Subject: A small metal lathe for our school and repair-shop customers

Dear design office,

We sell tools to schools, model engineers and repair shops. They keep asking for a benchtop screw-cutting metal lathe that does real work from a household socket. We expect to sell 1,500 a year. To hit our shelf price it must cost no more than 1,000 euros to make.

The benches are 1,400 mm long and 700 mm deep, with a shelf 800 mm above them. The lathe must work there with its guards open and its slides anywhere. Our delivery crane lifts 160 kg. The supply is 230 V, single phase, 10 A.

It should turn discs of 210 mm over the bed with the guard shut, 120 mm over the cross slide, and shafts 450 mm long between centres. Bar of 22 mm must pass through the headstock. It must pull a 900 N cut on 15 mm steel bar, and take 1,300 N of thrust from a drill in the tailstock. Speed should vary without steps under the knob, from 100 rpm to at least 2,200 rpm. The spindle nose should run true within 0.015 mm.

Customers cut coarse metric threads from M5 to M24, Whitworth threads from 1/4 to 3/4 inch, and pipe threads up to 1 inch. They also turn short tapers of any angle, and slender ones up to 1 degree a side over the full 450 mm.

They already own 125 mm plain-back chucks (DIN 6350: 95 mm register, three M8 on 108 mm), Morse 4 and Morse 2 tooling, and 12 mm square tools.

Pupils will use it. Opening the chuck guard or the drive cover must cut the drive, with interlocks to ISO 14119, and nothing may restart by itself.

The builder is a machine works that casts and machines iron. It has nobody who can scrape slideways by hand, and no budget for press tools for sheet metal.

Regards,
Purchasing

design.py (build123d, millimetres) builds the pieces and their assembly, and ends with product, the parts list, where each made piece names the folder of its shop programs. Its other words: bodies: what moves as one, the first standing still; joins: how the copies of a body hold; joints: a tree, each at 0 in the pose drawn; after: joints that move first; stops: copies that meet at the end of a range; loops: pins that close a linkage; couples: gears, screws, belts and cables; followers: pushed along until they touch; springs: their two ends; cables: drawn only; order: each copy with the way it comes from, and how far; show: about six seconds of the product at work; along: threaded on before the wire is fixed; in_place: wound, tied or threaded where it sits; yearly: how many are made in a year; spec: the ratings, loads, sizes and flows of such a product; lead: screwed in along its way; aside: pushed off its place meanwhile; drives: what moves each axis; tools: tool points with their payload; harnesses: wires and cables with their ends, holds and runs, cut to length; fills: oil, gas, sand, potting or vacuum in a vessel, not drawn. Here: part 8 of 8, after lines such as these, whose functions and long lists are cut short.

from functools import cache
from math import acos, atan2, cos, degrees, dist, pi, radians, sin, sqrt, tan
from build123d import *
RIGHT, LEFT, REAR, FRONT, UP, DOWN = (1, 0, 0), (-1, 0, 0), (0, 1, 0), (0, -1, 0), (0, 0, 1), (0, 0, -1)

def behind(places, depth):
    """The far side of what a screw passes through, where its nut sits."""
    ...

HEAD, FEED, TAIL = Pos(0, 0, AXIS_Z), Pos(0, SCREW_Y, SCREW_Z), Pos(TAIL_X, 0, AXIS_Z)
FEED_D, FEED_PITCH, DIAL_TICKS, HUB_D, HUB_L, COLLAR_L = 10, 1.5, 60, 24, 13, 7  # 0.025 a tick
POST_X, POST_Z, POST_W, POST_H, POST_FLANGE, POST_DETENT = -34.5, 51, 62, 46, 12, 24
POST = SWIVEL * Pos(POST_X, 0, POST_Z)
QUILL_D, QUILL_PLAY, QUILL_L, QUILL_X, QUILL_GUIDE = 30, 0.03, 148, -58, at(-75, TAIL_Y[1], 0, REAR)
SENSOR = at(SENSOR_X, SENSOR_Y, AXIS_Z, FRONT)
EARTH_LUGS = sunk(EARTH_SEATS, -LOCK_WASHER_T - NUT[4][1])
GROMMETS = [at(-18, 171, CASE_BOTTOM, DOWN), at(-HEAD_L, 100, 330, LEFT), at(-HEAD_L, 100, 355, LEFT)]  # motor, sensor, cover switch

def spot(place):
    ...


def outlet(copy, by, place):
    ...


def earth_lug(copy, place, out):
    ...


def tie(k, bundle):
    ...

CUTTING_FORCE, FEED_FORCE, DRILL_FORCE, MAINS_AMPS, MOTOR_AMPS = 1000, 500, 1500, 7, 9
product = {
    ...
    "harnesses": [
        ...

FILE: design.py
        {"name": "Frame earth", "after": "Belt-1",
         "ends": {"box": earth_lug("Earth stud-4", EARTH_LUGS[3], RIGHT), "frame": earth_lug("Frame earth stud-1", EARTH_LUGS[7], RIGHT)},
         "runs": [["box", 66, [-76, 108, 181], [-77, 86, 189], "frame"]],
         "wires": [["PE", "box.1", "frame.1", "1.5 mm2 green-yellow"]]},
        {"name": "Display supply", "after": "Belt-1",
         "ends": {"drive": {"board": "Speed board-1", "ref": "J3"}, "display": {"board": "Display board-1", "ref": "J1"}},
         "holds": {"t3": tie(3, 3)},
         "runs": [{"via": ["drive", 110, [-30, 104, 230], [-10, 102, 255], "t3", 105, [-12, 105, 360], [-26, 118, 384], "display"], "cover": "twisted"}],
         "wires": [["+5V", "drive.1", "display.1", "AWG24 red", 0.05], ["GND", "drive.2", "display.2", "AWG24 black", 0.05]]},
        {"name": "Sensor lead", "after": "Belt-1",
         "ends": {"sensor": outlet("Speed sensor-1", "lead", behind([SENSOR], 9)[0]), "display": {"board": "Display board-1", "ref": "J2", "fitted_in_place": True}},
         "holds": {"t5": tie(5, 3)},
         "runs": [["sensor", 130, [-160, 80, 310], [-157, 98, 326], spot(GROMMETS[1]), [-114, 88, 332], "t5", 115, [-84, 90, 366], [-66, 120, 376], "display"]],
         "cables": [{"kind": "3x0.14 cable", "d": 3, "from": "sensor", "to": "display", "cores": [["+5V", "1", "1", "brown", 0.01], ["PULSE", "2", "2", "black", 0.01], ["GND", "3", "3", "blue", 0.01]]}]},
    ],
    "spec": {
        "size": [1200, 540, 440],  # over handles and tray
        "grams": 137000,
        "volts": 230,
        "watts": 1500,
        "mates": [["Spindle-1", "MT4 socket"], ["Spindle-1", "back plate 125"], ["Quill-1", "MT2 socket"]],
        "work": [{"drive": wheel, "by": "hand", "out": slide, "travel": FEED_PITCH, "newtons": force}  # for one turn
                 for wheel, slide, force in (("cross wheel", "cross slide", FEED_FORCE), ("top wheel", "top slide", FEED_FORCE), ("quill wheel", "quill", DRILL_FORCE))],
        "loads": [{"on": "Tool post-1", "newtons": CUTTING_FORCE, "way": DOWN, "at": spot(POST * Pos(-25, 25, POST_FLANGE))},
                  {"on": "Quill-1", "newtons": DRILL_FORCE, "way": RIGHT, "at": spot(TAIL * Pos(QUILL_X - QUILL_L))}, {"joint": "spindle", "newton_metres": 8}],
    },
}
